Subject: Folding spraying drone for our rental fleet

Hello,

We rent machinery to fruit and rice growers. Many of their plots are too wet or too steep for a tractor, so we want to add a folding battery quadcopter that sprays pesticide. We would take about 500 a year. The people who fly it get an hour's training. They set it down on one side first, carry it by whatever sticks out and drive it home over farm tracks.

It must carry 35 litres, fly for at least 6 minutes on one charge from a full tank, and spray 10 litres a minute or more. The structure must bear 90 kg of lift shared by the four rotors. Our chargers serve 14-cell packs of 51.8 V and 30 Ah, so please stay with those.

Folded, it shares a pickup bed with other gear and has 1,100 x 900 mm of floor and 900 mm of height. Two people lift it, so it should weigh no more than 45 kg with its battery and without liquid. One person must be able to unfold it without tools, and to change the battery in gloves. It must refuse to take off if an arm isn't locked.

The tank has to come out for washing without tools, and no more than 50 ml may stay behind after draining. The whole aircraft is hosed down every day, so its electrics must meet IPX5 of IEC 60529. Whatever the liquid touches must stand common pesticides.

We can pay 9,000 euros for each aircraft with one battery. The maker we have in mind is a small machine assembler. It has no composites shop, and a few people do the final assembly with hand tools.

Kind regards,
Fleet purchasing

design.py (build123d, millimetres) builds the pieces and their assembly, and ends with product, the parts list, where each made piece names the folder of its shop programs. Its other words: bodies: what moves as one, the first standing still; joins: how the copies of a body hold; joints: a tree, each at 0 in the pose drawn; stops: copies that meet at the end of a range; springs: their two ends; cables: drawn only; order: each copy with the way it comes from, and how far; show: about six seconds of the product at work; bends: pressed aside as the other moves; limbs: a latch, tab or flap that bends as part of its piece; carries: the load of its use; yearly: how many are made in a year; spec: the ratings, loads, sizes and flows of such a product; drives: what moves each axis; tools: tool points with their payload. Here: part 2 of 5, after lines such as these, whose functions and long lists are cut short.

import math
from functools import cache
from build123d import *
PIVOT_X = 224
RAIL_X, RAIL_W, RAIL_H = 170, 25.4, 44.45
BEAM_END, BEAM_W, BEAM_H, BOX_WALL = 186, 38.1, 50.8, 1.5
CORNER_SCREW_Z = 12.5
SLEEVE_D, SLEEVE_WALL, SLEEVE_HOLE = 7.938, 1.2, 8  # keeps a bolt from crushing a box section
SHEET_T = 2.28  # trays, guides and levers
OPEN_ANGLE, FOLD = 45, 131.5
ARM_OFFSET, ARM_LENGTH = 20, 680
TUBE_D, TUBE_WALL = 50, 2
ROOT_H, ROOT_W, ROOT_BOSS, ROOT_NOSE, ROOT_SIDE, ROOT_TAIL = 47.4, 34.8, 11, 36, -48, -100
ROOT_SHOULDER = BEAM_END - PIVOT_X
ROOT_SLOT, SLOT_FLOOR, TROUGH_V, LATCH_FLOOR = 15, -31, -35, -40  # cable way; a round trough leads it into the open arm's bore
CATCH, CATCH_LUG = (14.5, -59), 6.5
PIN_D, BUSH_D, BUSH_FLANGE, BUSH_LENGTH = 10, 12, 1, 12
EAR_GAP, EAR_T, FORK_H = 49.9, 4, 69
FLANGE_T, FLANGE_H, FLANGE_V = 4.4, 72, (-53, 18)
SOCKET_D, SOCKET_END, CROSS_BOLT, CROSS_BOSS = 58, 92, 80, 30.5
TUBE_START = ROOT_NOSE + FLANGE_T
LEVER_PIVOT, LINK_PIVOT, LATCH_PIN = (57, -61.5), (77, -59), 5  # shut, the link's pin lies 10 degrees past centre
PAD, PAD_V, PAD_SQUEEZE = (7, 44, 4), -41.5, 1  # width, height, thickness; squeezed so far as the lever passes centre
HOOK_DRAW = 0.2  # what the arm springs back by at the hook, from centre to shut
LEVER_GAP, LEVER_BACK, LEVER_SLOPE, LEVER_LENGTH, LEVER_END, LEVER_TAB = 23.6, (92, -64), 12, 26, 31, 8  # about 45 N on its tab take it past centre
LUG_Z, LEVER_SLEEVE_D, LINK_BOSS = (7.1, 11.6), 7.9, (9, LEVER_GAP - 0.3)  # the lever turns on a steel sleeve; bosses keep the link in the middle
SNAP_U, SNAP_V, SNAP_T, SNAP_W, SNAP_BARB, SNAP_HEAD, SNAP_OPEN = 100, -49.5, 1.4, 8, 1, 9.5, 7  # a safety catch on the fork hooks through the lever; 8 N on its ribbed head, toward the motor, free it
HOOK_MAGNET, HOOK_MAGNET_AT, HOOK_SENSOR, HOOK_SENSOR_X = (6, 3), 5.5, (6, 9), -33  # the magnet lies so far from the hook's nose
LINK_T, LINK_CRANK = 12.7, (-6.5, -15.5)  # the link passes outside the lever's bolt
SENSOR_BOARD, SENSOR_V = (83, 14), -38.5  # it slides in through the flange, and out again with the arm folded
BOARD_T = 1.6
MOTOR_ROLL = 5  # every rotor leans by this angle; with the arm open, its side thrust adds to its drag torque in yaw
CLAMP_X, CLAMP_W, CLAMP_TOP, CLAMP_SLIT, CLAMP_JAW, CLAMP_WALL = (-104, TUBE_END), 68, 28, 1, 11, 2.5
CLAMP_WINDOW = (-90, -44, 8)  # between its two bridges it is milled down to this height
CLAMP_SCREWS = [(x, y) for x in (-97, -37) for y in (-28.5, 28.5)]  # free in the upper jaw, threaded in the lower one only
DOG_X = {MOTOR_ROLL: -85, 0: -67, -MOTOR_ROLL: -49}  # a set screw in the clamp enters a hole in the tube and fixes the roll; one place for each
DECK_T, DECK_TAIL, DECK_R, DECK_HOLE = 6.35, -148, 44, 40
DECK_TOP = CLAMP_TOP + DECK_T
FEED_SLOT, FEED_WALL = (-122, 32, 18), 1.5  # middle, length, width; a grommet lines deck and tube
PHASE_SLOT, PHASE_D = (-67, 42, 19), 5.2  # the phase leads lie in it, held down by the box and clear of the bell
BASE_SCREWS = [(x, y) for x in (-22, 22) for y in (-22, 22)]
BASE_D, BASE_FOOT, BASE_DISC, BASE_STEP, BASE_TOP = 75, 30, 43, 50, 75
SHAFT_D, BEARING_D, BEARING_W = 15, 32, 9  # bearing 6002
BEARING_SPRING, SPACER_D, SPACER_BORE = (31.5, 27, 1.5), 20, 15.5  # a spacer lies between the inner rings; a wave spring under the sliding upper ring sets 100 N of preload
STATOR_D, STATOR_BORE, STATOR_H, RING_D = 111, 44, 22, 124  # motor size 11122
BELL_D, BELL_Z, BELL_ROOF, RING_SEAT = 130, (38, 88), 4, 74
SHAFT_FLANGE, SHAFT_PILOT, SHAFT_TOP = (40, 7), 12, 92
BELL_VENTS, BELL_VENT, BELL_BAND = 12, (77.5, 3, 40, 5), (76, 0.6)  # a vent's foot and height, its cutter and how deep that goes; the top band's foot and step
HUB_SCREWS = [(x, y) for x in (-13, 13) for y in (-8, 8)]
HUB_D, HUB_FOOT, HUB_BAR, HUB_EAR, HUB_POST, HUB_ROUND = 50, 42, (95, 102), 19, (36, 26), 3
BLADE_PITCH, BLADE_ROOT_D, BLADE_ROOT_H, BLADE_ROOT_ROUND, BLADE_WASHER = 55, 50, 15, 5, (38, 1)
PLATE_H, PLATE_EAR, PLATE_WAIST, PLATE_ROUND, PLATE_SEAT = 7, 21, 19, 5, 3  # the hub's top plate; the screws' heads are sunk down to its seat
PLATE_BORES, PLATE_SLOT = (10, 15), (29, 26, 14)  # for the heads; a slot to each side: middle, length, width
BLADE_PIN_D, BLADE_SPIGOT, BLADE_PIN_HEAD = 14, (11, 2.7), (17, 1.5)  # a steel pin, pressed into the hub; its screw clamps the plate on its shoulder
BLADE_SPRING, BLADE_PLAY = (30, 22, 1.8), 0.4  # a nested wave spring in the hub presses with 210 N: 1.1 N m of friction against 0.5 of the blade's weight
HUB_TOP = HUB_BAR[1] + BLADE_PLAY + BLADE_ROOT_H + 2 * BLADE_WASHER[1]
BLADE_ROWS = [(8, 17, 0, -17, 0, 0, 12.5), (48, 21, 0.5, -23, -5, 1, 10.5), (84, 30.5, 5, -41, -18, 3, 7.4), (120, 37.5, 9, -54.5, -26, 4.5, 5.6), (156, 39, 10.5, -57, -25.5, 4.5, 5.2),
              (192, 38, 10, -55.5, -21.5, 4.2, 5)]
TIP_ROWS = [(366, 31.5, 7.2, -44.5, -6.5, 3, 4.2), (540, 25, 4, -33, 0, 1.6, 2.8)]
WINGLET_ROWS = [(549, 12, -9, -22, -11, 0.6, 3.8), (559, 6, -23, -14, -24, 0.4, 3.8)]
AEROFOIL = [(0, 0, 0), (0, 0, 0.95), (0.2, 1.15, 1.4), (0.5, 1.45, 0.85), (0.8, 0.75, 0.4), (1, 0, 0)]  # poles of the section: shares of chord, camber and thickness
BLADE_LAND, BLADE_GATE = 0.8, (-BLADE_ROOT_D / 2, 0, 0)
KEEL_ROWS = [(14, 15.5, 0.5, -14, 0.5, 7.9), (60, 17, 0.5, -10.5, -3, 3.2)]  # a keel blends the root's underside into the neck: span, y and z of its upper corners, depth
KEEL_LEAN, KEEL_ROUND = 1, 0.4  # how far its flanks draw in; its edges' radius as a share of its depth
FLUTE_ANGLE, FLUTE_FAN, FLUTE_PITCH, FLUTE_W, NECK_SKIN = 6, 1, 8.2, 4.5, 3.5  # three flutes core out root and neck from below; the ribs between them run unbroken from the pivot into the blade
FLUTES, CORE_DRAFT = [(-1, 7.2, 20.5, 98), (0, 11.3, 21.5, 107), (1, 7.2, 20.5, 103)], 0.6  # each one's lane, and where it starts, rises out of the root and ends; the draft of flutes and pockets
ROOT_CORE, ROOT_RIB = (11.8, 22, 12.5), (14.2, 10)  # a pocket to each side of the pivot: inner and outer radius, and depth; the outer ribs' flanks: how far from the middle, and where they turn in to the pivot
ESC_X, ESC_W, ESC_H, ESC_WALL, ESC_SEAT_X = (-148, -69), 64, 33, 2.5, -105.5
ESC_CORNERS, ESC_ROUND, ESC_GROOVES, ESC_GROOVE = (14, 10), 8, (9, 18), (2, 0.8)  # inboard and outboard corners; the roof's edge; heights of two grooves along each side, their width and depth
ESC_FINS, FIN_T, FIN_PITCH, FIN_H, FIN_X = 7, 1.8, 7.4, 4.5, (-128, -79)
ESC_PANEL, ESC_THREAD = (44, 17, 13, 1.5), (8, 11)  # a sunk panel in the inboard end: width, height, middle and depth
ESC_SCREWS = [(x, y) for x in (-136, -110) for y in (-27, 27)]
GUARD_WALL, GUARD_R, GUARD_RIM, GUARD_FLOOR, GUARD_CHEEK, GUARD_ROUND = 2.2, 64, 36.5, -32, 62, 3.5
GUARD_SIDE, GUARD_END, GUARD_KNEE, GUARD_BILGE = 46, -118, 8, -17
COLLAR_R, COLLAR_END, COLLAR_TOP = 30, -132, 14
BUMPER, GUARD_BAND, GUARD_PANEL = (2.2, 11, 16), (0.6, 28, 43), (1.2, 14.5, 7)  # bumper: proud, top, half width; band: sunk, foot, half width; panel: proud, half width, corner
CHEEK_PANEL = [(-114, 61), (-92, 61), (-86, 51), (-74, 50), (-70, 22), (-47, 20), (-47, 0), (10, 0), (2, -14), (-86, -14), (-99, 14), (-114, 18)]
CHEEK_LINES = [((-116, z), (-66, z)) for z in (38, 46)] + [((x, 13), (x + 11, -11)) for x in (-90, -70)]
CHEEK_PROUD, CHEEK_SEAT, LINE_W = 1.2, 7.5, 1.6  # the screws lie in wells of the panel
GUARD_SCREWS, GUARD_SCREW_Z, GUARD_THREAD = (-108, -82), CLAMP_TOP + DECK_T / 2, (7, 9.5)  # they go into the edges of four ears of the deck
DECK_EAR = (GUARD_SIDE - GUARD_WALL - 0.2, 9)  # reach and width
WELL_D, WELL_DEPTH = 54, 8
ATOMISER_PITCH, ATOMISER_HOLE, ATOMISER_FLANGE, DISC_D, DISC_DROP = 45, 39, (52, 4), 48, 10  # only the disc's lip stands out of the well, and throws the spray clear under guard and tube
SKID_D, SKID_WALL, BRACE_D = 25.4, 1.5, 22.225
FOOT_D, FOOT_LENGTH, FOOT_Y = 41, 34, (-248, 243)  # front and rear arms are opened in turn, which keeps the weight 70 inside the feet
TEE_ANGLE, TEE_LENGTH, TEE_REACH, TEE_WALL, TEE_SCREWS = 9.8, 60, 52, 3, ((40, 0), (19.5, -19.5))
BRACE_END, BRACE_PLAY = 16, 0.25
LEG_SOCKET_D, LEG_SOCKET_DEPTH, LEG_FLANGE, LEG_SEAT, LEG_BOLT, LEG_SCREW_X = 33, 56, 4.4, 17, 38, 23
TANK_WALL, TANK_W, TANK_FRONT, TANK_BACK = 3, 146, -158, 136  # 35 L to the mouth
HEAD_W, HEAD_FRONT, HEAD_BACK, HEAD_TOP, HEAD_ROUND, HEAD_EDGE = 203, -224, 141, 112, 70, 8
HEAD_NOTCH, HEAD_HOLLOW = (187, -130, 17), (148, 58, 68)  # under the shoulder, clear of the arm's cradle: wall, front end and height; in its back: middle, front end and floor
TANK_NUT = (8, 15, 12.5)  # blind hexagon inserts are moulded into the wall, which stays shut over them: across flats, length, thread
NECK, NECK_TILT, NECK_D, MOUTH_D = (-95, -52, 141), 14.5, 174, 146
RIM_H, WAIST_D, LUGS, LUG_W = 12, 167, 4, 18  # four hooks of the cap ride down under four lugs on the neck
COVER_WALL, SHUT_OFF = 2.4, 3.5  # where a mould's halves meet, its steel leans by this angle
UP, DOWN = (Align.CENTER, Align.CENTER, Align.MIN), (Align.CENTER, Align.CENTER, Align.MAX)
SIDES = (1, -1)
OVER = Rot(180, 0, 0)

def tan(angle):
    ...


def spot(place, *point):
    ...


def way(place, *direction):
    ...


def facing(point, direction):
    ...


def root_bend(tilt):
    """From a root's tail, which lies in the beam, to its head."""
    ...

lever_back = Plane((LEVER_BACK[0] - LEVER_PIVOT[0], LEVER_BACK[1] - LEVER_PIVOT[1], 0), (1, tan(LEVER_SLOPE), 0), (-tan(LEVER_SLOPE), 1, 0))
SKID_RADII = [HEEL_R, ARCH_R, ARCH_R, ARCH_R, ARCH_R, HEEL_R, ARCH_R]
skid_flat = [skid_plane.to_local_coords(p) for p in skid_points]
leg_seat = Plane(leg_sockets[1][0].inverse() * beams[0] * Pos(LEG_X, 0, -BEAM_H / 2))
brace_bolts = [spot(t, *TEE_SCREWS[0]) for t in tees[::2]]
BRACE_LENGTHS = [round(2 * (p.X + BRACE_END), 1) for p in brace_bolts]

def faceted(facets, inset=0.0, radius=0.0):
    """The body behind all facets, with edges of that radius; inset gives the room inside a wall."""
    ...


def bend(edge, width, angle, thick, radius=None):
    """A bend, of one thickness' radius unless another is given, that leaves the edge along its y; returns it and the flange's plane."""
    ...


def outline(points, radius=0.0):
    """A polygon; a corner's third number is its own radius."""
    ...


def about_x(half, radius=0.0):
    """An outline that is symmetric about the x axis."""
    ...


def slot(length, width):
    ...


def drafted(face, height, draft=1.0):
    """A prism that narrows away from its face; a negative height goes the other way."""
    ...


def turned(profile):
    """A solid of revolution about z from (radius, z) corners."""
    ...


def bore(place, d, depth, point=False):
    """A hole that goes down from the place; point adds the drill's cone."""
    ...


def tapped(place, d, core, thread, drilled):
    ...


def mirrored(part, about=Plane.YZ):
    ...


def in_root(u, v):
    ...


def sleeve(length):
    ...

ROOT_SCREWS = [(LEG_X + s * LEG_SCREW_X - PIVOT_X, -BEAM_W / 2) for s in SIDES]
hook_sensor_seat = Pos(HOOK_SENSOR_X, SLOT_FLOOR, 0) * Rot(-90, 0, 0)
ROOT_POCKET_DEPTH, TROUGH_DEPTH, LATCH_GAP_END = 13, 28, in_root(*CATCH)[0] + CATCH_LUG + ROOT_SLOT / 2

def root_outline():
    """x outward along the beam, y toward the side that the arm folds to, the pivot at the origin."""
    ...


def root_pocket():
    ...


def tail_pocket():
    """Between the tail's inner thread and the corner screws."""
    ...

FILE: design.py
def root_band(height, tilt):
    """A band along tail and head, seen along y."""
    kink, ends = height / 2 * tan(tilt / 2), [spot(root_bend(-tilt), ROOT_TAIL - 10, 0, s * height / 2) for s in SIDES]
    sides = [[(end.X, end.Z), *[(ROOT_SHOULDER - s * kink, s * height / 2)] * bool(tilt), (ROOT_NOSE, s * height / 2)] for s, end in zip(SIDES, ends)]
    return Plane.XZ * outline(sides[0] + sides[1][::-1])


def root_threads(tilt):
    """The leg socket's screws come from below; a straight root serves either way up."""
    return [root_bend(-tilt) * Pos(*p) * side * Pos(0, 0, ROOT_H / 2) for p in ROOT_SCREWS for side, s in ((Pos(), 1), (OVER, -1)) if s * tilt <= 0]


def hinge_root(tilt):
    tail = root_bend(-tilt)
    with BuildPart() as root:
        extrude(root_outline(), ROOT_H, both=True)
        extrude(root_band(ROOT_H, tilt), 70, both=True, mode=Mode.INTERSECT)
        for s in SIDES:
            with Locations(tail * Pos(ROOT_SHOULDER, s * (ROOT_W / 2 + 15) - BEAM_W / 2)):
                Box(10, 30, 2 * ROOT_H, align=(Align.MAX, Align.CENTER, Align.CENTER), mode=Mode.SUBTRACT)
            extrude(Pos(0, 0, s * ROOT_H / 2) * root_pocket(), ROOT_POCKET_DEPTH, dir=(0, 0, -s), mode=Mode.SUBTRACT)
            extrude(tail * Pos(0, 0, s * ROOT_H / 2) * tail_pocket(), ROOT_POCKET_DEPTH, dir=way(tail, 0, 0, -s), mode=Mode.SUBTRACT)
        extrude(Pos(0, SLOT_FLOOR, 0) * root_band(ROOT_SLOT, tilt), 60, dir=(0, 1, 0), mode=Mode.SUBTRACT)
        extrude(Rot(0, 0, -OPEN_ANGLE) * Plane.YZ.offset(ROOT_NOSE).location * slot(-2 * TROUGH_V, ROOT_SLOT), -TROUGH_DEPTH, mode=Mode.SUBTRACT)
        extrude(Plane.XZ.offset(-LATCH_FLOOR) * Pos(ROOT_SHOULDER, 0) * slot(2 * (LATCH_GAP_END - ROOT_SHOULDER), ROOT_SLOT), 30, mode=Mode.SUBTRACT)
        Hole(BUSH_D / 2)
        with Locations(in_root(*CATCH)):
            Hole(5.1 / 2)
        add([bore(p, 5, ROOT_H / 2) for p in root_threads(tilt)], mode=Mode.SUBTRACT)
        with Locations(*[tail * Pos(RAIL_X - PIVOT_X, 0, s * CORNER_SCREW_Z) * Rot(90, 0, 0) for s in SIDES]):
            Hole(6.6 / 2)
        add(bore(hook_sensor_seat, HOOK_SENSOR[0] + 0.1, HOOK_SENSOR[1] + 1), mode=Mode.SUBTRACT)
    return root.part


def make_hinge_root():
    return hinge_root(0)


def make_left_rear_root():
    return hinge_root(-MOTOR_ROLL)


def make_right_rear_root():
    return hinge_root(MOTOR_ROLL)


def make_hinge_pad():
    with BuildPart() as pad:
        with BuildSketch():
            RectangleRounded(*PAD[:2], 2)
        extrude(amount=PAD[2])
    return pad.part


EAR_BOSS, EAR_BACK, EAR_RIM, EAR_RIBS = 9.2, -22, 3, (10, -24, -54, -85, -130, -175, 140)
EAR = [(TUBE_START, FLANGE_V[1] - 1, 0), (EAR_BACK, FLANGE_V[1] - 1, 12), (EAR_BACK, -20, 12), (10, -50), (TUBE_START, -50, 0)]
WALL_V = ROOT_BOSS + 0.6
tube_axis = Plane((0, -ARM_OFFSET, 0), (0, 1, 0), (1, 0, 0))


def ear_pockets():
    """The fields between the ribs that radiate from the pivot."""
    with BuildSketch() as fields:
        add(outline([(37.4, 13.6), (EAR_BACK + EAR_RIM, 13.6, 9), (EAR_BACK + EAR_RIM, -18.7, 9), (11.2, -47), (37.4, -47)], 1.5))
        Circle(EAR_BOSS, mode=Mode.SUBTRACT)
        with Locations(*[Rot(0, 0, a) for a in EAR_RIBS]):
            Rectangle(80, 2.2, align=(Align.MIN, Align.CENTER), mode=Mode.SUBTRACT)
    return fields.faces()


def star_pockets():
    with BuildSketch() as fields:
        Rectangle(33, 52)
        with Locations(*[Rot(0, 0, a) for a in (0, 66, 90, -66)]):
            Rectangle(70, 2.4, mode=Mode.SUBTRACT)
    return [Plane((ROOT_NOSE / 2 + 2, FLANGE_V[1], 0), (1, 0, 0), (0, 1, 0)) * f for f in fields.faces()]


def fork_cores():
    """What the side cores keep free: the room for the root, the tube's seat with the way for the lock board, and the star of ribs."""
    half = EAR_GAP / 2 - 0.3
    room = drafted(Plane.YZ.offset(ROOT_NOSE) * outline([(-60, -half), (30, -half), (30, half), (-60, half)]), -110, -0.55)
    wall = Solid.extrude(Pos(0, 0, -FORK_H) * outline([(0.1, WALL_V + 0.05), (ROOT_NOSE + 1, WALL_V - 0.3), (ROOT_NOSE + 1, 40), (-1, 40)]), (0, 0, 2 * FORK_H))
    seat = tube_axis * turned([(0, ROOT_NOSE), (15, ROOT_NOSE), (15.2, TUBE_START), (TUBE_D / 2 + 0.05, TUBE_START), (TUBE_D / 2 + 0.55, SOCKET_END - 1), (TUBE_D / 2 + 1.3, SOCKET_END), (0, SOCKET_END)])
    edge, low, high = SENSOR_BOARD[1] / 2 + 0.1, SENSOR_V - BOARD_T - 0.1, SENSOR_V + 0.1
    side = [(low, edge), (high, edge), (high, edge - 2), (-ARM_OFFSET, edge - 2)]
    slit = drafted(Plane.YZ.offset(ROOT_NOSE) * outline(side + [(v, -z) for v, z in reversed(side)]), FLANGE_T, -0.6)
    return room.cut(wall), seat.fuse(slit), [drafted(f, -3.6, 2) for f in star_pockets()]


SNAP_ROOT, SNAP_SEAT = (SOCKET_END + SNAP_U) / 2, LEVER_BACK[1] + (SNAP_U - SNAP_BARB - LEVER_BACK[0]) * tan(LEVER_SLOPE) - 0.35


def snap_halves():
    """A leaf along the tube, a finger through the lever's window, and a head with a barb and a ramp."""
    barb, end, top = SNAP_U - SNAP_BARB - 0.2, SNAP_U + SNAP_HEAD, SNAP_SEAT - 4
    side = outline([(SOCKET_END - 9, SNAP_V + 2), (SOCKET_END - 1.5, SNAP_V + 2), (SOCKET_END - 1.5, SNAP_V, 0.6), (SNAP_U + SNAP_T, SNAP_V, 2), (SNAP_U + SNAP_T, SNAP_SEAT, 0.6), (end, SNAP_SEAT), (end, top, 1),
                    (barb + 2.2, top), (barb, SNAP_SEAT - 0.5), (barb, SNAP_SEAT), (SNAP_U, SNAP_SEAT), (SNAP_U, SNAP_V - SNAP_T, 1), (SOCKET_END - 5, SNAP_V - SNAP_T, 2)])
    with BuildPart() as half:
        extrude(side, SNAP_W / 2)
        draft(half.faces().filter_by(Plane.XY, reverse=True), Plane.XY, 0.6)
    return [half.part, half.part.mirror(Plane.XY)]


def make_fork():
    lug = outline([(TUBE_START + 2.5, -46, 0), (TUBE_START + 2.5, -59, 0), (LEVER_PIVOT[0] + 2, -75, 8), (LEVER_PIVOT[0] + 17, -46, 0)])
    with BuildPart() as fork:
        for s in SIDES:
            add(drafted(outline([(min(u, ROOT_NOSE + 2), v, *r) for u, v, *r in EAR], 5), s * FORK_H / 2, 0.6))
            add(drafted(outline([(ROOT_NOSE - 1, FLANGE_V[0]), (TUBE_START + 0.2, FLANGE_V[0]), (TUBE_START + 0.2, FLANGE_V[1]), (ROOT_NOSE - 1, FLANGE_V[1])]), s * FLANGE_H / 2, 0.6))
            add(drafted(Pos(0, 0, s * LUG_Z[0]) * lug, s * (LUG_Z[1] - LUG_Z[0])))
            add(Pos(CROSS_BOLT, -ARM_OFFSET) * turned([(0, s * 25), (8, s * 25), (7.2, s * CROSS_BOSS), (0, s * CROSS_BOSS)]))
        add(tube_axis * turned([(0, TUBE_START - 1), (SOCKET_D / 2 + 2.4, TUBE_START - 1), (SOCKET_D / 2, TUBE_START + 2), (SOCKET_D / 2, SOCKET_END - 1), (SOCKET_D / 2 - 1, SOCKET_END), (0, SOCKET_END)]))
        add(snap_halves())
        room, seat, star = fork_cores()
        add([room, seat, *star], mode=Mode.SUBTRACT)
        for s in SIDES:
            add([drafted(Pos(0, 0, s * FLANGE_H / 2) * f, -s * ((FLANGE_H - EAR_GAP) / 2 - EAR_T), 1.5) for f in ear_pockets()], mode=Mode.SUBTRACT)
        with Locations((SNAP_U + SNAP_HEAD / 2 + 0.4, SNAP_SEAT - 4)), GridLocations(2.4, 0, 3, 1):
            Cylinder(0.6, SNAP_W + 1, mode=Mode.SUBTRACT)
        Hole((PIN_D + 0.1) / 2)
        with Locations(LEVER_PIVOT):
            Hole((LEVER_SLEEVE_D + 0.15) / 2)
        with Locations((CROSS_BOLT, -ARM_OFFSET)):
            Hole((SLEEVE_HOLE + 0.1) / 2)
    return fork.part


def make_tube_sleeve():  # takes the cross bolt's clamping force off socket and tube
    return sleeve(2 * CROSS_BOSS)


PIN_LENGTH, PIN_THREAD = FORK_H + 0.1, (13, 17)
PIN_PROFILE = [(0, 2.5), (7.5, 2.5), (8, 2), (8, 0), (PIN_D / 2 - 0.015, 0), (PIN_D / 2 - 0.015, 0.6 - PIN_LENGTH), (PIN_D / 2 - 0.6, -PIN_LENGTH), (0, -PIN_LENGTH)]


def make_pivot_pin():
    with BuildPart() as pin:
        add(turned(PIN_PROFILE))
        add(tapped(Pos(0, 0, -PIN_LENGTH) * OVER, 6, 5, *PIN_THREAD), mode=Mode.SUBTRACT)
    return pin.part


def make_lever():
    """A channel, its pivot at the origin. The heel stops it open; the cheeks stop it shut, on the socket."""
    flat, link = LEVER_GAP - 2 * SHEET_T, (LINK_PIVOT[0] - LEVER_PIVOT[0], LINK_PIVOT[1] - LEVER_PIVOT[1])
    with BuildPart() as lever:
        with BuildSketch(lever_back):
            Rectangle(LEVER_END, flat, align=(Align.MIN, Align.CENTER))
            with Locations(((SNAP_U - 0.2 - LEVER_BACK[0]) / math.cos(math.radians(LEVER_SLOPE)), 0)):
                Rectangle(SNAP_HEAD + 3, SNAP_W + 2, align=(Align.MIN, Align.CENTER), mode=Mode.SUBTRACT)
        extrude(amount=SHEET_T)
        corner, tab = bend(Plane(lever_back.from_local_coords((LEVER_END, 0)), -lever_back.y_dir, lever_back.z_dir), flat, -35, SHEET_T)
        add(corner)
        extrude(tab * outline([(-flat / 2, 0, 0), (flat / 2, 0, 0), (flat / 2, LEVER_TAB), (-flat / 2, LEVER_TAB)], 5), SHEET_T)
        root = [tuple(lever_back.from_local_coords((x, 0, 2 * SHEET_T)))[:2] for x in (0, LEVER_LENGTH)]
        cheek = outline([root[0], root[1], (root[1][0] - 1.5, root[1][1] + 6.5, 2), (40, 15, 4), (24, 15, 4), (0, 7.5, 6), (-15, 3.5, 2), (-15, -3, 2), (0, -7.5, 8), (root[0][0] - 5, root[0][1] - 6, 3), (root[0][0] - 4, root[0][1] - 0.85)])
        for s in SIDES:
            add(bend(Plane(lever_back.from_local_coords((LEVER_LENGTH / 2, s * flat / 2)), lever_back.x_dir * s, lever_back.z_dir), LEVER_LENGTH, 90, SHEET_T)[0])
            extrude(Pos(0, 0, s * LEVER_GAP / 2) * cheek, SHEET_T, dir=(0, 0, s))
        Hole(5.1 / 2)
        with Locations(link):
            Hole((LATCH_PIN + 0.03) / 2)
    return lever.part


def make_lever_sleeve():
    return ring(LEVER_SLEEVE_D, 5.1, LEVER_GAP)


HOOK = (CATCH[0] - LINK_PIVOT[0] - HOOK_DRAW + 0.07, CATCH[1] - LINK_PIVOT[1])
HOOK_BACK = [(HOOK[0] - 13.5, HOOK[1] - 2.8), (HOOK[0] - 5, HOOK[1] + 3.5)]
hook_slope = (Vector(HOOK_BACK[1]) - Vector(HOOK_BACK[0])).normalized()
hook_magnet_seat = facing(Vector(HOOK_BACK[1]) - hook_slope * HOOK_MAGNET_AT, hook_slope.rotate(Axis.Z, 90))


def link_outline():
    """Its eye at the origin; the hook opens toward the arm, its nose is a ramp that rides over the catch, and a finger tab stands off its end."""
    x, y = HOOK
    with BuildSketch() as shape:
        add(outline([(6, 6, 5), (6, -6, 5), (-12, LINK_CRANK[1], 12), (-30, LINK_CRANK[1], 20), (x - 5, y - 10, 3), (x - 10, y - 12, 1.5), (x - 13, y - 10.5, 1.5), (*HOOK_BACK[0], 2), (*HOOK_BACK[1], 2), (x - 1.1, y + 3.5, 0.8),
                     (x - 4.2, y - 2.55, 2.5), (x + 6, y - 2.55, 12), (-27, LINK_CRANK[0], 12), (-14, LINK_CRANK[0], 4), (-7, 6, 5)]))
        Circle(LATCH_PIN / 2 - 0.01, mode=Mode.SUBTRACT)
    return shape.face()


def make_link():
    with BuildPart() as link:
        extrude(link_outline(), LINK_T / 2, both=True)
        Cylinder(LINK_BOSS[0] / 2, LINK_BOSS[1])
        Hole(LATCH_PIN / 2 - 0.01)
        add(bore(hook_magnet_seat, HOOK_MAGNET[0] + 0.1, HOOK_MAGNET[1], True), mode=Mode.SUBTRACT)
    return link.part


# ---------------------------------------------------------------- drive
def clamp_section():
    with BuildSketch() as section:
        add(outline([(-CLAMP_W / 2, -CLAMP_JAW), (CLAMP_W / 2, -CLAMP_JAW), (CLAMP_W / 2, CLAMP_TOP), (-CLAMP_W / 2, CLAMP_TOP)], 1))
        Circle(TUBE_D / 2 + CLAMP_WALL)
        Circle(TUBE_D / 2, mode=Mode.SUBTRACT)
    return section.face()


guard_threads = [Pos(x, s * DECK_EAR[0], GUARD_SCREW_Z) * Rot(-s * 90, 0, 0) for x in GUARD_SCREWS for s in SIDES]
dog_threads = {roll: Pos(x, -CLAMP_W / 2, 0) * Rot(90, 0, 0) for roll, x in DOG_X.items()}


def make_tube_clamp():
    with BuildPart() as clamp:
        extrude(Plane.YZ.offset(CLAMP_X[0]) * clamp_section(), CLAMP_X[1] - CLAMP_X[0])
        with Locations((sum(CLAMP_X) / 2, CLAMP_W / 2)):
            Box(CLAMP_X[1] - CLAMP_X[0], CLAMP_W / 2, CLAMP_SLIT, mode=Mode.SUBTRACT)
        with Locations((sum(CLAMP_WINDOW[:2]) / 2, 0, CLAMP_WINDOW[2])):
            Box(CLAMP_WINDOW[1] - CLAMP_WINDOW[0], CLAMP_W, CLAMP_TOP, align=UP, mode=Mode.SUBTRACT)
        for x, y in CLAMP_SCREWS:
            add([bore(Pos(x, y, CLAMP_TOP), 4.5, CLAMP_TOP + CLAMP_SLIT / 2, True), bore(Pos(x, y, CLAMP_TOP), 4, CLAMP_TOP + TUBE_D / 2)], mode=Mode.SUBTRACT)
        add([bore(p, 5, CLAMP_W / 4) for p in dog_threads.values()], mode=Mode.SUBTRACT)
    return clamp.part


def deck_outline():
    with BuildSketch() as shape:
        Circle(DECK_R)
        add(about_x([(DECK_TAIL, ESC_W / 2, ESC_CORNERS[0]), (GUARD_SCREWS[0], ESC_W / 2), (GUARD_SCREWS[0], CLAMP_W / 2), (0, CLAMP_W / 2)]))
        with Locations(*[(x, 0) for x in GUARD_SCREWS]):
            RectangleRounded(DECK_EAR[1], 2 * DECK_EAR[0], 1)
        Circle(DECK_HOLE / 2 + 0.15, mode=Mode.SUBTRACT)
        with Locations((FEED_SLOT[0], 0)):
            SlotOverall(*FEED_SLOT[1:], mode=Mode.SUBTRACT)
        with Locations((PHASE_SLOT[0], 0)):
            SlotOverall(*PHASE_SLOT[1:], mode=Mode.SUBTRACT)
        with Locations(*BASE_SCREWS):
            Circle(4.5 / 2, mode=Mode.SUBTRACT)
    return shape.face()


def make_motor_deck():
    with BuildPart() as deck:
        extrude(Pos(0, 0, CLAMP_TOP) * deck_outline(), DECK_T)
        with Locations(*ESC_SCREWS):
            Hole(3.4 / 2)
        with Locations(*[(*p, DECK_TOP) for p in CLAMP_SCREWS]):
            CounterSinkHole(4.5 / 2, 9 / 2, counter_sink_angle=90)
        add([tapped(p, 3, 2.5, *GUARD_THREAD) for p in guard_threads], mode=Mode.SUBTRACT)
    return deck.part


BASE_OUTSIDE = [(DECK_HOLE / 2 - 0.5, BASE_FOOT), (DECK_HOLE / 2, BASE_FOOT + 0.5), (DECK_HOLE / 2, DECK_TOP), (BASE_D / 2, DECK_TOP), (BASE_D / 2, BASE_DISC - 1), (BASE_D / 2 - 1, BASE_DISC), (25, BASE_DISC),
                (25, BASE_STEP), (STATOR_BORE / 2 - 0.02, BASE_STEP), (STATOR_BORE / 2 - 0.02, BASE_TOP - 1), (STATOR_BORE / 2 - 1, BASE_TOP)]
BEARING_SEAT, SLIDING_SEAT, SPRING_FLOOR = BEARING_D / 2 - 0.01, BEARING_D / 2 + 0.01, BASE_TOP - BEARING_W - BEARING_SPRING[2]  # N7 below, G6 above
BASE_INSIDE = [(BEARING_D / 2 + 0.5, BASE_TOP), (SLIDING_SEAT, BASE_TOP - 0.5), (SLIDING_SEAT, SPRING_FLOOR), (14, SPRING_FLOOR),
               (14, BASE_FOOT + BEARING_W), (BEARING_SEAT, BASE_FOOT + BEARING_W), (BEARING_SEAT, BASE_FOOT + 0.5), (BEARING_D / 2 + 0.5, BASE_FOOT)]


def make_motor_base():
    with BuildPart() as base:
        add(turned(BASE_OUTSIDE + BASE_INSIDE))
        with Locations(*BASE_SCREWS):
            Hole(4 / 2)
    return base.part


SPACER_LENGTH = BASE_TOP - BASE_FOOT - 2 * BEARING_W


def make_bearing_spacer():
    return ring(SPACER_D, SPACER_BORE, SPACER_LENGTH)


BELL_CEILING = BELL_Z[1] - BELL_ROOF
SHAFT_FOOT, SHAFT_THREAD = BASE_FOOT + 0.6, (16, 20)  # threads: tapped and drilled depth
SHAFT_PROFILE = [(0, SHAFT_FOOT), (SHAFT_D / 2 - 0.5, SHAFT_FOOT), (SHAFT_D / 2, SHAFT_FOOT + 0.5), (SHAFT_D / 2, BASE_TOP), (9.5, BASE_TOP), (9.5, BELL_CEILING - SHAFT_FLANGE[1]), (SHAFT_FLANGE[0] / 2, BELL_CEILING - SHAFT_FLANGE[1]),
                 (SHAFT_FLANGE[0] / 2, BELL_CEILING), (SHAFT_PILOT / 2 - 0.02, BELL_CEILING), (SHAFT_PILOT / 2 - 0.02, SHAFT_TOP - 0.5), (SHAFT_PILOT / 2 - 0.5, SHAFT_TOP), (0, SHAFT_TOP)]


def make_rotor_shaft():
    with BuildPart() as shaft:
        add(turned(SHAFT_PROFILE))
        add(tapped(Pos(0, 0, SHAFT_FOOT) * OVER, 6, 5, *SHAFT_THREAD), mode=Mode.SUBTRACT)
        with Locations(*[(*p, BELL_CEILING) for p in HUB_SCREWS]):
            Hole(5 / 2)
    return shaft.part


BELL_OUTSIDE = [(BELL_D / 2 - 0.5, BELL_Z[0]), (BELL_D / 2, BELL_Z[0] + 0.5), (BELL_D / 2, BELL_BAND[0] - BELL_BAND[1]), (BELL_D / 2 - BELL_BAND[1], BELL_BAND[0]),
                (BELL_D / 2 - BELL_BAND[1], BELL_Z[1] - 3), (BELL_D / 2 - 3.5, BELL_Z[1])]
BELL_INSIDE = [(RING_D / 2 - 5, BELL_CEILING), (RING_D / 2 - 1, BELL_CEILING - 4), (RING_D / 2 - 1, RING_SEAT), (RING_D / 2 + 0.02, RING_SEAT), (RING_D / 2 + 0.02, BELL_Z[0] + 0.6), (RING_D / 2 + 0.6, BELL_Z[0])]
BELL_WINDOWS = 6
VENT_CIRCLE = BELL_D / 2 + BELL_VENT[2] / 2 - BELL_VENT[3]


def bell_window():
    return outline([(28, -9), (49, -21), (55, 0, 40), (49, 21), (28, 9)], 5.5)


def make_rotor_bell():
    with BuildPart() as bell:
        add(turned(BELL_OUTSIDE + [(SHAFT_PILOT / 2, BELL_Z[1]), (SHAFT_PILOT / 2, BELL_CEILING)] + BELL_INSIDE))
        with BuildSketch(Plane.XY.offset(BELL_CEILING)):
            with PolarLocations(0, BELL_WINDOWS):
                add(bell_window())
            with Locations(*HUB_SCREWS):
                Circle(5.5 / 2)
        extrude(amount=BELL_ROOF, mode=Mode.SUBTRACT)
        with Locations((0, 0, BELL_VENT[0])), PolarLocations(VENT_CIRCLE, BELL_VENTS):
            Cylinder(BELL_VENT[2] / 2, BELL_VENT[1], align=UP, mode=Mode.SUBTRACT)
    return bell.part


hub_ears = [(0, s * BLADE_PITCH) for s in SIDES]


def hub_bar(middle, ear):
    """Two round ears, joined by straight sides to a round middle."""
    lean = math.asin((middle - ear) / BLADE_PITCH)
    half = [(middle * math.cos(lean), middle * math.sin(lean)), (ear * math.cos(lean), BLADE_PITCH + ear * math.sin(lean))]
    with BuildSketch() as bar:
        Circle(middle)
        with Locations(*hub_ears):
            Circle(ear)
        for s in SIDES:
            add(outline([(x, s * y) for x, y in half] + [(-x, s * y) for x, y in reversed(half)]))
    return bar.face()


def hub_post():
    return outline([(a * HUB_POST[0] / 2, b * HUB_POST[1] / 2) for a, b in ((1, 1), (-1, 1), (-1, -1), (1, -1))], 5)


def make_hub():
    with BuildPart() as hub:
        extrude(Pos(0, 0, HUB_BAR[0]) * hub_bar(HUB_D / 2, HUB_EAR), HUB_BAR[1] - HUB_BAR[0])
        fillet(hub.edges().group_by(Axis.Z)[0], HUB_ROUND)
        with Locations((0, 0, BELL_Z[1])):
            Cylinder(HUB_FOOT / 2, HUB_BAR[0] - BELL_Z[1], align=UP)
        extrude(Pos(0, 0, HUB_BAR[1]) * hub_post(), HUB_TOP - HUB_BAR[1])
        Hole(SHAFT_PILOT / 2)
        with Locations(*HUB_SCREWS):
            Hole(5.5 / 2)
        with Locations(*[(*p, HUB_BAR[1]) for p in hub_ears]):
            CounterBoreHole(BLADE_PIN_D / 2 - 0.015, BLADE_SPRING[0] / 2 + 0.5, BLADE_SPRING[2] - BLADE_PLAY)
    return hub.part


def plate_outline():
    """A round ear over each blade's root and a swelling over the post, with a waist between them."""
    with BuildSketch() as plate:
        Circle(HUB_D / 2 + 1)
        with Locations(*hub_ears):
            Circle(PLATE_EAR)
        Rectangle(2 * PLATE_WAIST, 2 * BLADE_PITCH)
        fillet([v for v in plate.vertices() if abs(abs(v.X) - PLATE_WAIST) < 0.01], 20)
    return plate.face()


def plate_slots():
    return [Pos(0, s * PLATE_SLOT[0]) * Rot(0, 0, 90) * slot(*PLATE_SLOT[1:]) for s in SIDES]

def make_hub_plate():
    with BuildPart() as plate:
        extrude(plate_outline(), PLATE_H)
        fillet(plate.edges().group_by(Axis.Z)[-1], PLATE_ROUND)
        for points, d, head in ((HUB_SCREWS, 5.5, PLATE_BORES[0]), (hub_ears, BLADE_SPIGOT[0], PLATE_BORES[1])):
            with Locations(*[(*p, PLATE_H) for p in points]):
                CounterBoreHole(d / 2, head / 2, PLATE_H - PLATE_SEAT)
        extrude(plate_slots(), PLATE_H, mode=Mode.SUBTRACT)
    return plate.part


BLADE_PIN_TOP, BLADE_PIN_THREAD = HUB_TOP + BLADE_SPIGOT[1], (18, 22)
BLADE_PIN_PROFILE = [(0, BLADE_PIN_TOP), (BLADE_SPIGOT[0] / 2 - 0.4, BLADE_PIN_TOP), (BLADE_SPIGOT[0] / 2 - 0.02, BLADE_PIN_TOP - 0.4), (BLADE_SPIGOT[0] / 2 - 0.02, HUB_TOP), (BLADE_PIN_D / 2 - 0.04, HUB_TOP),
                     (BLADE_PIN_D / 2 - 0.04, HUB_BAR[1]), (BLADE_PIN_D / 2 + 0.01, HUB_BAR[1] - 1), (BLADE_PIN_D / 2 + 0.01, HUB_BAR[0]), (BLADE_PIN_HEAD[0] / 2, HUB_BAR[0]),
                     (BLADE_PIN_HEAD[0] / 2, HUB_BAR[0] - BLADE_PIN_HEAD[1]), (0, HUB_BAR[0] - BLADE_PIN_HEAD[1])]


def make_blade_pin():
    with BuildPart() as pin:
        add(turned(BLADE_PIN_PROFILE))
        add(tapped(Pos(0, 0, BLADE_PIN_TOP), 8, 6.8, *BLADE_PIN_THREAD), mode=Mode.SUBTRACT)
    return pin.part


def make_blade_washer():
    with BuildPart() as washer:
        Cylinder(BLADE_WASHER[0] / 2, BLADE_WASHER[1], align=UP)
        Hole((BLADE_PIN_D + 0.3) / 2)
    return washer.part


def blade_line(row, lift):
    """A curve along the chord: lift 1 is the back of the blade, 0 its middle, -1 its face."""
    x, y0, z0, y1, z1, camber, thick = row
    return Edge.make_bezier(*[Vector(x, y0 + (y1 - y0) * s, z0 + (z1 - z0) * s + camber * c + lift * (BLADE_LAND + (thick - BLADE_LAND) * t) / 2) for s, c, t in AEROFOIL])


def blade_section(row):
    back, face = blade_line(row, 1), blade_line(row, -1)
    return Wire([back, Edge.make_line(back @ 1, face @ 1), face, Edge.make_line(face @ 0, back @ 0)])


def blade_lofts(section):
    """Shank, outer blade and winglet."""
    return [Solid.make_loft([section(row) for row in rows], ruled=flat) for rows, flat in ((BLADE_ROWS, False), (BLADE_ROWS[-1:] + TIP_ROWS, False), (TIP_ROWS[-1:] + WINGLET_ROWS, True))]


def round_topped(core, radius):
    return core.fillet(radius, max(core.faces(), key=lambda face: face.normal_at().Z).edges())


def keel_section(row):
    x, y0, z0, y1, z1, depth = row
    corners = [(y0, z0), (y1, z1), (y1 + KEEL_LEAN, z1 - depth, KEEL_ROUND * depth), (y0 - KEEL_LEAN, z0 - depth, KEEL_ROUND * depth)]
    return (Plane.YZ.offset(x) * outline(corners)).outer_wire()


under_root = Pos(0, 0, -BLADE_ROOT_H / 2) * Rot(0, 0, FLUTE_ANGLE)


def flute_slot(lane, start, end):
    return under_root * Pos(0, lane * FLUTE_PITCH) * Rot(0, 0, lane * FLUTE_FAN) * Pos((start + end) / 2, 0) * slot(end - start, FLUTE_W)


def blade_pins():
    """The pivot's bore, the pockets beside it and the flutes' deep ends before and behind it, all drafted from below."""
    (inner, outer, depth), low = ROOT_CORE, -BLADE_ROOT_H / 2
    (side, reach), lean = ROOT_RIB, depth * tan(CORE_DRAFT)
    beside_rib = Solid.extrude(about_x([(inner, reach / 3, 8), (side, reach, 8), (side, outer), (outer + 1, outer)]), (lean, 0, depth))
    pocket = turned([(0, 0), (outer, 0), (outer - lean, depth), (0, depth)]).intersect(beside_rib).solids()[0]
    tips = pocket.edges().filter_by(lambda edge: 1 < edge.center().Z < depth - 1).sort_by(Axis.Y)
    pocket = round_topped(pocket.fillet(1.3, [tips[0], tips[-1]]), 1)
    pockets = [under_root * Rot(0, 0, s * 90) * pocket for s in SIDES]
    slots = [Rot(0, 0, turn) * round_topped(drafted(flute_slot(lane, start, rise), depth, CORE_DRAFT), 1) for lane, start, rise, _ in FLUTES for turn in (0, 180)]
    return [turned([(0, low), (BLADE_PIN_D / 2 + 0.19, low), (BLADE_PIN_D / 2 + 0.05, -low), (0, -low)]), *pockets, *slots]


def under_back(row):
    back = blade_line(row, 1).translate((0, 0, -NECK_SKIN))
    lead, trail, down = back @ 0, back @ 1, Vector(0, 0, -BLADE_ROOT_H)
    return Wire([back, *Wire.make_polygon([trail, trail + down, lead + down, lead], close=False).edges()])


@cache
def blade_flutes():
    """Their floors follow the blade's back."""
    room = blade_lofts(under_back)[0]
    return [round_topped(room.intersect(drafted(flute_slot(lane, (start + rise) / 2, end), 20, CORE_DRAFT)).solids()[0], 1) for lane, start, rise, end in FLUTES]


@cache
def make_ccw_blade():
    """A solid aerofoil on a round root, moulded in one shot."""
    r, half = BLADE_ROOT_D / 2, BLADE_ROOT_H / 2
    with BuildPart() as blade:
        with BuildSketch(Plane.XZ):
            add(outline([(0, -half), (r - 0.3, -half, BLADE_ROOT_ROUND), (r, 0), (r - 0.3, half, BLADE_ROOT_ROUND), (0, half)]))
        revolve(axis=Axis.Z)
        add(blade_lofts(blade_section))
        add(Solid.make_loft([keel_section(row) for row in KEEL_ROWS], ruled=True))
        add(blade_pins(), mode=Mode.SUBTRACT)
        add(blade_flutes(), mode=Mode.SUBTRACT)
    return blade.part


def make_cw_blade():
    return mirrored(make_ccw_blade(), Plane.XZ)


def esc_outline():
    return about_x([(x, ESC_W / 2, r) for x, r in zip(ESC_X, ESC_CORNERS)])


def esc_rooms():
    """The wide room, and the narrower one under the rounded roof, each with its height."""
    wide, narrow, (start, end) = ESC_W / 2 - ESC_WALL, ESC_SCREWS[1][1] - 4, ESC_X
    lower = about_x([(start + 4, narrow, 8), (ESC_SCREWS[-1][0] + 3, narrow, 3), (ESC_SCREWS[-1][0] + 12, wide, 5.5), (end - ESC_WALL, wide, 7.5)])
    return [(lower, ESC_H - ESC_ROUND), (about_x([(start + 6, narrow - 0.5), (end - 5.5, narrow - 0.5)], 6), ESC_H - ESC_WALL)]


def esc_fins():
    return [Pos(0, (k - (ESC_FINS - 1) / 2) * FIN_PITCH) * about_x([(x, FIN_T / 2) for x in FIN_X]) for k in range(ESC_FINS)]


def esc_panel():
    width, height, middle, depth = ESC_PANEL
    return Plane((ESC_X[0] + depth, 0, middle), (0, -1, 0), (-1, 0, 0)) * about_x([(s * width / 2, height / 2) for s in SIDES], 5.5)


def make_controller_box():
    with BuildPart() as box:
        extrude(esc_outline(), ESC_H)
        fillet(box.edges().group_by(Axis.Z)[-1], ESC_ROUND)
        for fin in esc_fins():
            extrude(Pos(0, 0, ESC_H) * fin, FIN_H)
        for room, height in esc_rooms():
            extrude(room, height, mode=Mode.SUBTRACT)
        extrude(esc_panel(), ESC_PANEL[3], mode=Mode.SUBTRACT)
        with Locations(*[(sum(ESC_X) / 2, s * ESC_W / 2, z) for s in SIDES for z in ESC_GROOVES]):
            Box(ESC_X[1] - ESC_X[0], 2 * ESC_GROOVE[1], ESC_GROOVE[0], mode=Mode.SUBTRACT)
        add([tapped(Pos(*p) * OVER, 3, 2.5, *ESC_THREAD) for p in ESC_SCREWS], mode=Mode.SUBTRACT)
    return box.part


def guard_side(side):
    return Plane((0, side * GUARD_SIDE, GUARD_SCREW_Z), z_dir=(0, side, -tan(1)))


def guard_well(inset=0.0):
    """The atomiser's flange, or the plug in its place, lies up in the floor."""
    r, top = WELL_D / 2 + inset, GUARD_FLOOR + WELL_DEPTH + inset
    floor, edge = GUARD_FLOOR + inset, 0.6 * inset
    wall = [(r + 1.6, floor - 1), (r + 1.6, floor), (r + 0.8, floor + 0.3), (r + 0.3, floor + 1.3), (r, top - edge), (r - edge, top)] if inset else [(r + 0.4, floor - 1), (r, top - 0.8), (r - 0.25, top - 0.25), (r - 0.8, top)]
    return turned([(0, floor - 1), *wall, (0, top)])


@cache
def guard_body(inset=0.0):
    """A twelve-sided ring round the motor's foot; a hull under it that slopes up to a bumper; and a collar under the tube."""
    floor, lid = Plane((0, 0, GUARD_FLOOR), z_dir=(0, 0, -1)), Plane((0, 0, GUARD_CHEEK + 20 + 2 * inset))
    sides = lambda r, z, lean, turns: [Plane(Rot(0, 0, 30 * k) * facing((r, 0, z), (1, 0, -tan(lean)))) for k in turns]
    ring = sides(GUARD_R, GUARD_RIM, 1.5, range(12)) + sides(GUARD_R - 1, GUARD_KNEE, 62, range(12)) + [Plane((0, 0, GUARD_KNEE - 14), z_dir=(0, 0, -1))]
    hull = [guard_side(s) for s in SIDES] + [Plane((0, s * GUARD_SIDE, GUARD_BILGE), z_dir=(0, s, -0.66)) for s in SIDES] + sides(GUARD_R - 4, GUARD_RIM, 1.5, range(-2, 3)) + sides(GUARD_R - 4, GUARD_KNEE + 2, 26, range(-2, 3))
    hull += [Plane((GUARD_END, 0, GUARD_RIM), z_dir=(-1, 0, -tan(1))), *[Plane((GUARD_END + 2, s * GUARD_SIDE, 16), z_dir=(-1, s * 0.9, -0.62)) for s in SIDES]]
    ledge = [ring[0].offset(-0.2), lid] if inset else [ring[0].offset(BUMPER[0]), Plane((GUARD_R, 0, BUMPER[1]), z_dir=(0.6, 0, 1))]
    bumper = [*ledge, Plane((GUARD_R, 0, -12), z_dir=(1, 0, -0.5)), Plane((WELL_D / 2 + 1, 0, 0), z_dir=(-1, 0, 0))]
    bumper += [Plane((GUARD_R, s * BUMPER[2], 0), z_dir=(0.3, s, -tan(1))) for s in SIDES]
    with BuildPart() as body:
        add([faceted([lid, *ring], inset, GUARD_ROUND), faceted([floor, lid, *hull], inset, GUARD_ROUND), faceted([floor, *bumper], inset, GUARD_ROUND)])
        with BuildSketch(Plane.YZ.offset(COLLAR_END - 5 - inset)):
            r = COLLAR_R - inset
            add(outline([(-r - 1.5, GUARD_RIM), (-r, -r, r - 1), (r, -r, r - 1), (r + 1.5, GUARD_RIM)]))
        extrude(amount=GUARD_END - COLLAR_END + 15 + inset)
        add(guard_well(inset), mode=Mode.SUBTRACT)
    return body.part


def guard_trim():
    """All that lies above the stepped rim, and the gap in the end wall for deck and controller, which goes on down beyond the collar."""
    top, low = GUARD_CHEEK + 1, GUARD_FLOOR - 1
    steps = [(100, GUARD_RIM), (-68, GUARD_RIM), (-73, 51), (-85, 52), (-91, GUARD_CHEEK), (-180, GUARD_CHEEK), (-180, 130), (100, 130)]
    beyond = [(GUARD_END + 8, top), (GUARD_END + 8, COLLAR_TOP), (COLLAR_END + 3, COLLAR_TOP), (COLLAR_END, low), (-180, low), (-180, top)]
    above, gap = (Solid.extrude(Plane.XZ.offset(-110) * outline(points), (0, -220, 0)) for points in (steps, beyond))
    for s in SIDES:
        gap = gap.split(Plane((0, s * (ESC_W / 2 + 1), COLLAR_TOP), z_dir=(0, -s, tan(SHUT_OFF))))
    return above.fuse(gap).clean()


def guard_relief():
    """What the slides form: a raised panel on each side of the ring, and a stepped one down each cheek and along the hull, with two level and two slanted lines; a sunk band under the rim."""
    proud, half, corner = GUARD_PANEL
    side = [(half, GUARD_KNEE + 3), (half, GUARD_RIM - corner - 1), (half - corner, GUARD_RIM - 1)]
    panel = Solid.extrude(Plane.XZ.offset(-GUARD_R - proud) * outline(side + [(-x, z) for x, z in reversed(side)]), (0, -proud - 2, 0))
    sunk, foot, half = GUARD_BAND
    band = Solid.extrude(Plane.YZ * outline([(-half - 3, GUARD_RIM + 1), (-half, foot), (half, foot), (half + 3, GUARD_RIM + 1)]), (GUARD_R + 5, 0, 0)).cut(guard_body(sunk))
    with BuildSketch() as face:
        add(outline(CHEEK_PANEL))
        add([Face(Edge.make_line(*stroke).offset_2d(LINE_W / 2)) for stroke in CHEEK_LINES], mode=Mode.SUBTRACT)
        with Locations(*[(x, GUARD_SCREW_Z) for x in GUARD_SCREWS]):
            Circle(CHEEK_SEAT / 2, mode=Mode.SUBTRACT)
    cheeks = [Solid.extrude(Plane.XZ.offset(1.5 - GUARD_SIDE) * f, (0, 5, 0)).split(guard_side(1).offset(CHEEK_PROUD), Keep.BOTTOM) for f in face.faces()]
    return [shape for raised in (panel, *cheeks) for shape in (raised, raised.mirror(Plane.XZ))], band


def make_motor_guard():
    raised, band = guard_relief()
    with BuildPart() as guard:
        add([guard_body(), *raised])
        add([guard_body(GUARD_WALL), guard_trim(), band], mode=Mode.SUBTRACT)
        Hole(ATOMISER_HOLE / 2)
        with Locations(*[(s * ATOMISER_PITCH / 2, 0) for s in SIDES]):
            Hole(3.4 / 2)
        with Locations(Plane.XZ), Locations(*[(x, GUARD_SCREW_Z) for x in GUARD_SCREWS]):
            Hole(3.4 / 2)
    return guard.part


# ---------------------------------------------------------------- landing gear
def skid_path():
    """Straights and bends of the skid's centre line, in its own plane."""
    with BuildLine() as path:
        FilletPolyline(*[(p.X, p.Y) for p in skid_flat], radius=SKID_RADII)
    return path.wire()


leg_down = (skid_flat[1] - skid_flat[0]).normalized()
skid_holes = [facing(end + leg_down * (LEG_BOLT - LEG_SEAT), leg_down.cross(Vector(0, 0, 1))) for end in (skid_flat[0], skid_flat[-1])]


def make_skid():
    with BuildPart() as skid:
        with BuildSketch(Plane((skid_flat[0].X, skid_flat[0].Y, 0), z_dir=leg_down)):
            Circle(SKID_D / 2)
            Circle(SKID_D / 2 - SKID_WALL, mode=Mode.SUBTRACT)
        sweep(path=skid_path())
        with Locations(*skid_holes):
            Hole(5.5 / 2, SKID_D)
    return skid.part


def brace_holes(k):
    return [s * brace_bolts[k].X for s in SIDES]


def brace(k):
    with BuildPart() as tube:
        with BuildSketch(Plane.YZ):
            Circle(BRACE_D / 2)
            Circle(BRACE_D / 2 - SKID_WALL, mode=Mode.SUBTRACT)
        extrude(amount=BRACE_LENGTHS[k] / 2, both=True)
        with Locations(*[(x, 0) for x in brace_holes(k)]):
            Hole(4.5 / 2)
    return tube.part


def make_front_brace():
    return brace(0)


def make_rear_brace():
    return brace(1)


TEE_GAP, TEE_BOSS = 0.2, (15, 4.4)
tee_leg, tee_branch = Rot(0, 0, -TEE_ANGLE) * Rot(-90, 0, 0), Rot(0, 90, 0)


def tee_seats():
    return [bore(tee_leg * Pos(0, 0, TEE_LENGTH), SKID_D, 2 * TEE_LENGTH), bore(tee_branch * Pos(0, 0, 2 * TEE_REACH), BRACE_D + 2 * BRACE_PLAY, 2 * TEE_REACH)]


@cache
def make_tee_half_a():
    """Half a clamp: the brace leaves along x, the leg leans from y by the tee's angle."""
    outer, end, small = SKID_D / 2 + TEE_WALL, TEE_LENGTH / 2, BRACE_D / 2 + BRACE_PLAY + TEE_WALL
    ends = [tuple(spot(tee_leg, x, 0, z))[:2] for x, z in ((-outer - 2, end - 1), (outer, end - 1), (outer, 1 - end), (-outer - 2, 1 - end))]
    with BuildPart() as half:
        add(tee_leg * turned([(0, -end - 0.5), (outer, -end + 0.5), (outer, end - 0.5), (0, end + 0.5)]))
        add(tee_branch * turned([(0, 0), (small, 0), (small, TEE_REACH - 0.5), (0, TEE_REACH + 0.5)]))
        add(drafted(outline([ends[0], ends[1], (TEE_REACH - 4, small - 2), (TEE_REACH - 4, 2 - small), ends[2], ends[3]]), TEE_BOSS[1], 2))
        add(Pos(*TEE_SCREWS[0]) * turned([(0, 0), (5.5, 0), (4.8, TEE_BOSS[0]), (0, TEE_BOSS[0])]))
        split(bisect_by=Plane.XY.offset(TEE_GAP))
        add(tee_seats(), mode=Mode.SUBTRACT)
        with Locations(*TEE_SCREWS):
            Hole(4.5 / 2)
    return half.part


def make_tee_half_b():
    return mirrored(make_tee_half_a(), Plane.XY)


LEG_FLAT, LEG_TOE = LEG_SOCKET_D / 2 + 0.5, -39
leg_screws = [leg_seat.location * Pos(s * LEG_SCREW_X, 0, -LEG_FLANGE) * OVER for s in SIDES]


def leg_socket_core():
    """The steel that hollows the socket's root from above."""
    return turned([(0, 2.5 - LEG_SEAT), (SKID_D / 2 + 0.5, 2.5 - LEG_SEAT), (SKID_D / 2 + 1.2, 20), (0, 20)])


def leg_socket_moulding():
    """The leg enters along z; the flange lies slanted, under the beam."""
    pad = [(-42, -17), (-20, -27), (20, -27), (29.5, -14), (29.5, 9), (18, 14), (-42, 9)]
    below = Vector(0, 0, -LEG_FLANGE / leg_seat.z_dir.Z)
    with BuildPart() as socket:
        add(turned([(0, 12), (LEG_SOCKET_D / 2 + 0.6, 12), (LEG_SOCKET_D / 2 - 0.3, -LEG_SOCKET_DEPTH), (0, -LEG_SOCKET_DEPTH)]))
        add(drafted(Pos(0, 0, 12) * outline([(-5.5, -LEG_FLAT - 0.5), (5.5, -LEG_FLAT - 0.5), (5.5, LEG_FLAT + 0.5), (-5.5, LEG_FLAT + 0.5)]), -12 - LEG_SOCKET_DEPTH, 0.6))
        gusset = [[(-40, 1.8, 12), (-14, 1.8, 12), (-14, -1.8, 12), (-40, -1.8, 12)], [(-39, 1.6, -12), (-14, 1.6, -12), (-14, -1.6, -12), (-39, -1.6, -12)], [(-19, 1.1, 1 - LEG_SOCKET_DEPTH), (-14, 1.1, 1 - LEG_SOCKET_DEPTH), (-14, -1.1, 1 - LEG_SOCKET_DEPTH), (-19, -1.1, 1 - LEG_SOCKET_DEPTH)]]
        add(Solid.make_loft([Wire.make_polygon(g) for g in gusset], ruled=True))
        add(Solid.make_loft([Wire.make_polygon([leg_seat.from_local_coords((x * k, y * k)) + drop for x, y in pad]) for k, drop in ((1, Vector()), (0.985, below))]))
        split(bisect_by=leg_seat, keep=Keep.BOTTOM)
        split(bisect_by=Plane((LEG_TOE, 0, 8), z_dir=(1, 0, tan(1))))
        add(leg_socket_core(), mode=Mode.SUBTRACT)
        add(turned([(0, -LEG_SEAT), (SKID_D / 2 + 0.05, -LEG_SEAT), (SKID_D / 2 + 0.45, -LEG_SOCKET_DEPTH), (0, -LEG_SOCKET_DEPTH)]), mode=Mode.SUBTRACT)
    return socket.part


@cache
def make_left_leg_socket():
    with BuildPart() as socket:
        add(leg_socket_moulding())
        add([bore(p, 5.5, LEG_FLANGE) for p in leg_screws], mode=Mode.SUBTRACT)
        with Locations(Plane.XZ), Locations((0, -LEG_BOLT)):
            Hole(5.5 / 2)
    return socket.part


def make_right_leg_socket():
    return mirrored(make_left_leg_socket())


FOOT_RIBS, FOOT_GROOVE, FOOT_BORE = 4, 2.6, SKID_D - 0.8


def make_foot():
    rib = (FOOT_LENGTH - (FOOT_RIBS - 1) * FOOT_GROOVE) / FOOT_RIBS
    with BuildPart() as foot:
        with BuildSketch(Plane.XZ):
            with Locations((FOOT_BORE / 2, 0)):
                Rectangle(5, FOOT_LENGTH, align=(Align.MIN, Align.CENTER))
            with Locations((FOOT_D / 2, 0)), GridLocations(0, rib + FOOT_GROOVE, 1, FOOT_RIBS):
                RectangleRounded(7, rib, 2, align=(Align.MAX, Align.CENTER))
        revolve(axis=Axis.Z)
    return foot.part


# ---------------------------------------------------------------- tank
def neck_lug(inset):
    root, tip, round_off = WAIST_D / 2 - inset - 2, NECK_D / 2 - inset, 0.4 * inset
    side = [(root, -inset), (tip - round_off - 0.5, -inset), (tip, -inset - round_off - 0.5), (tip, inset + round_off - RIM_H)]
    side += [(tip - round_off, inset - RIM_H), (root + 3, inset - RIM_H), (root, -RIM_H)] if inset else [(root, -RIM_H)]
    half = [(root, LUG_W / 2), (root + 3, LUG_W / 2 - inset), (tip + 1, LUG_W / 2 - inset - round_off / 2)] if inset else [(root, LUG_W / 2), (tip + 1, LUG_W / 2)]
    return turned(side).intersect(Solid.extrude(outline(half + [(x, -y) for x, y in reversed(half)]), (0, 0, -RIM_H))).solids()[0]


def tank_neck(inset):
    edge = 1 + 0.75 * inset  # inside, the melt rounds the corners
    half = [(WAIST_D / 2 - edge, 0), (WAIST_D / 2, -edge), (WAIST_D / 2, -RIM_H - 7), (NECK_D / 2, -RIM_H - 12), (NECK_D / 2, -70)]
    with BuildPart() as stub:
        with BuildSketch(Plane.XZ):
            add(outline(half + [(-r, z) for r, z in reversed(half)]))
            if inset:
                offset(amount=-inset)
            split(bisect_by=Plane.YZ)
        revolve(axis=Axis.Z)
        add([Rot(0, 0, 360 * k / LUGS) * neck_lug(inset) for k in range(LUGS)])
    return stub.part


def insert_room(inset=0.0):
    """The hexagon of an insert, with its tapered end; inside, the melt covers it with a round boss."""
    flats, length, _ = TANK_NUT
    boss = 0.52 * flats + inset
    with BuildPart() as room:
        if inset:
            with BuildSketch(Plane.XZ):
                add(outline([(0, 0), (boss + 1, 0), (boss + 1, inset), (boss, inset + 1.5), (boss, length + inset, inset + 2.5), (0, length + inset)]))
            revolve(axis=Axis.Z)
        else:
            add(turned([(0, 0), (flats, 0), (flats, length - 7.5), (flats / 2 - 1.5, length), (0, length)]))
            with BuildSketch():
                RegularPolygon(flats / 2, 6, major_radius=False)
            extrude(amount=length, mode=Mode.INTERSECT)
    return room.part


def head_notches(inset):
    """Both run out at the back."""
    (wall, start, height), (middle, end, floor) = HEAD_NOTCH, HEAD_HOLLOW
    open_sides = [Plane((0, TANK_BACK + 40, 0), z_dir=(0, 1, 0)), Plane((HEAD_W + 60, 0, 0), z_dir=(1, 0, 0))]
    under = [Plane((wall, 0, 0), z_dir=(-1, 0, 0.3)), Plane((HEAD_W, start, 0), z_dir=(-0.4, -1, 0.1)), Plane((HEAD_W, start, height), z_dir=(-0.3, -0.03, 1)), Plane((0, 0, -40), z_dir=(0, 0, -1))]
    over = [Plane((middle, end, floor), z_dir=(0, -0.06, -1)), Plane((middle - 14, end, floor), z_dir=(-1, -0.1, -0.8)), Plane((middle, end, floor), z_dir=(0, -0.9, -1)), Plane((0, 0, HEAD_TOP + 40))]
    return [faceted(under + open_sides, -inset, 5), faceted(over + open_sides, -inset, 16)]
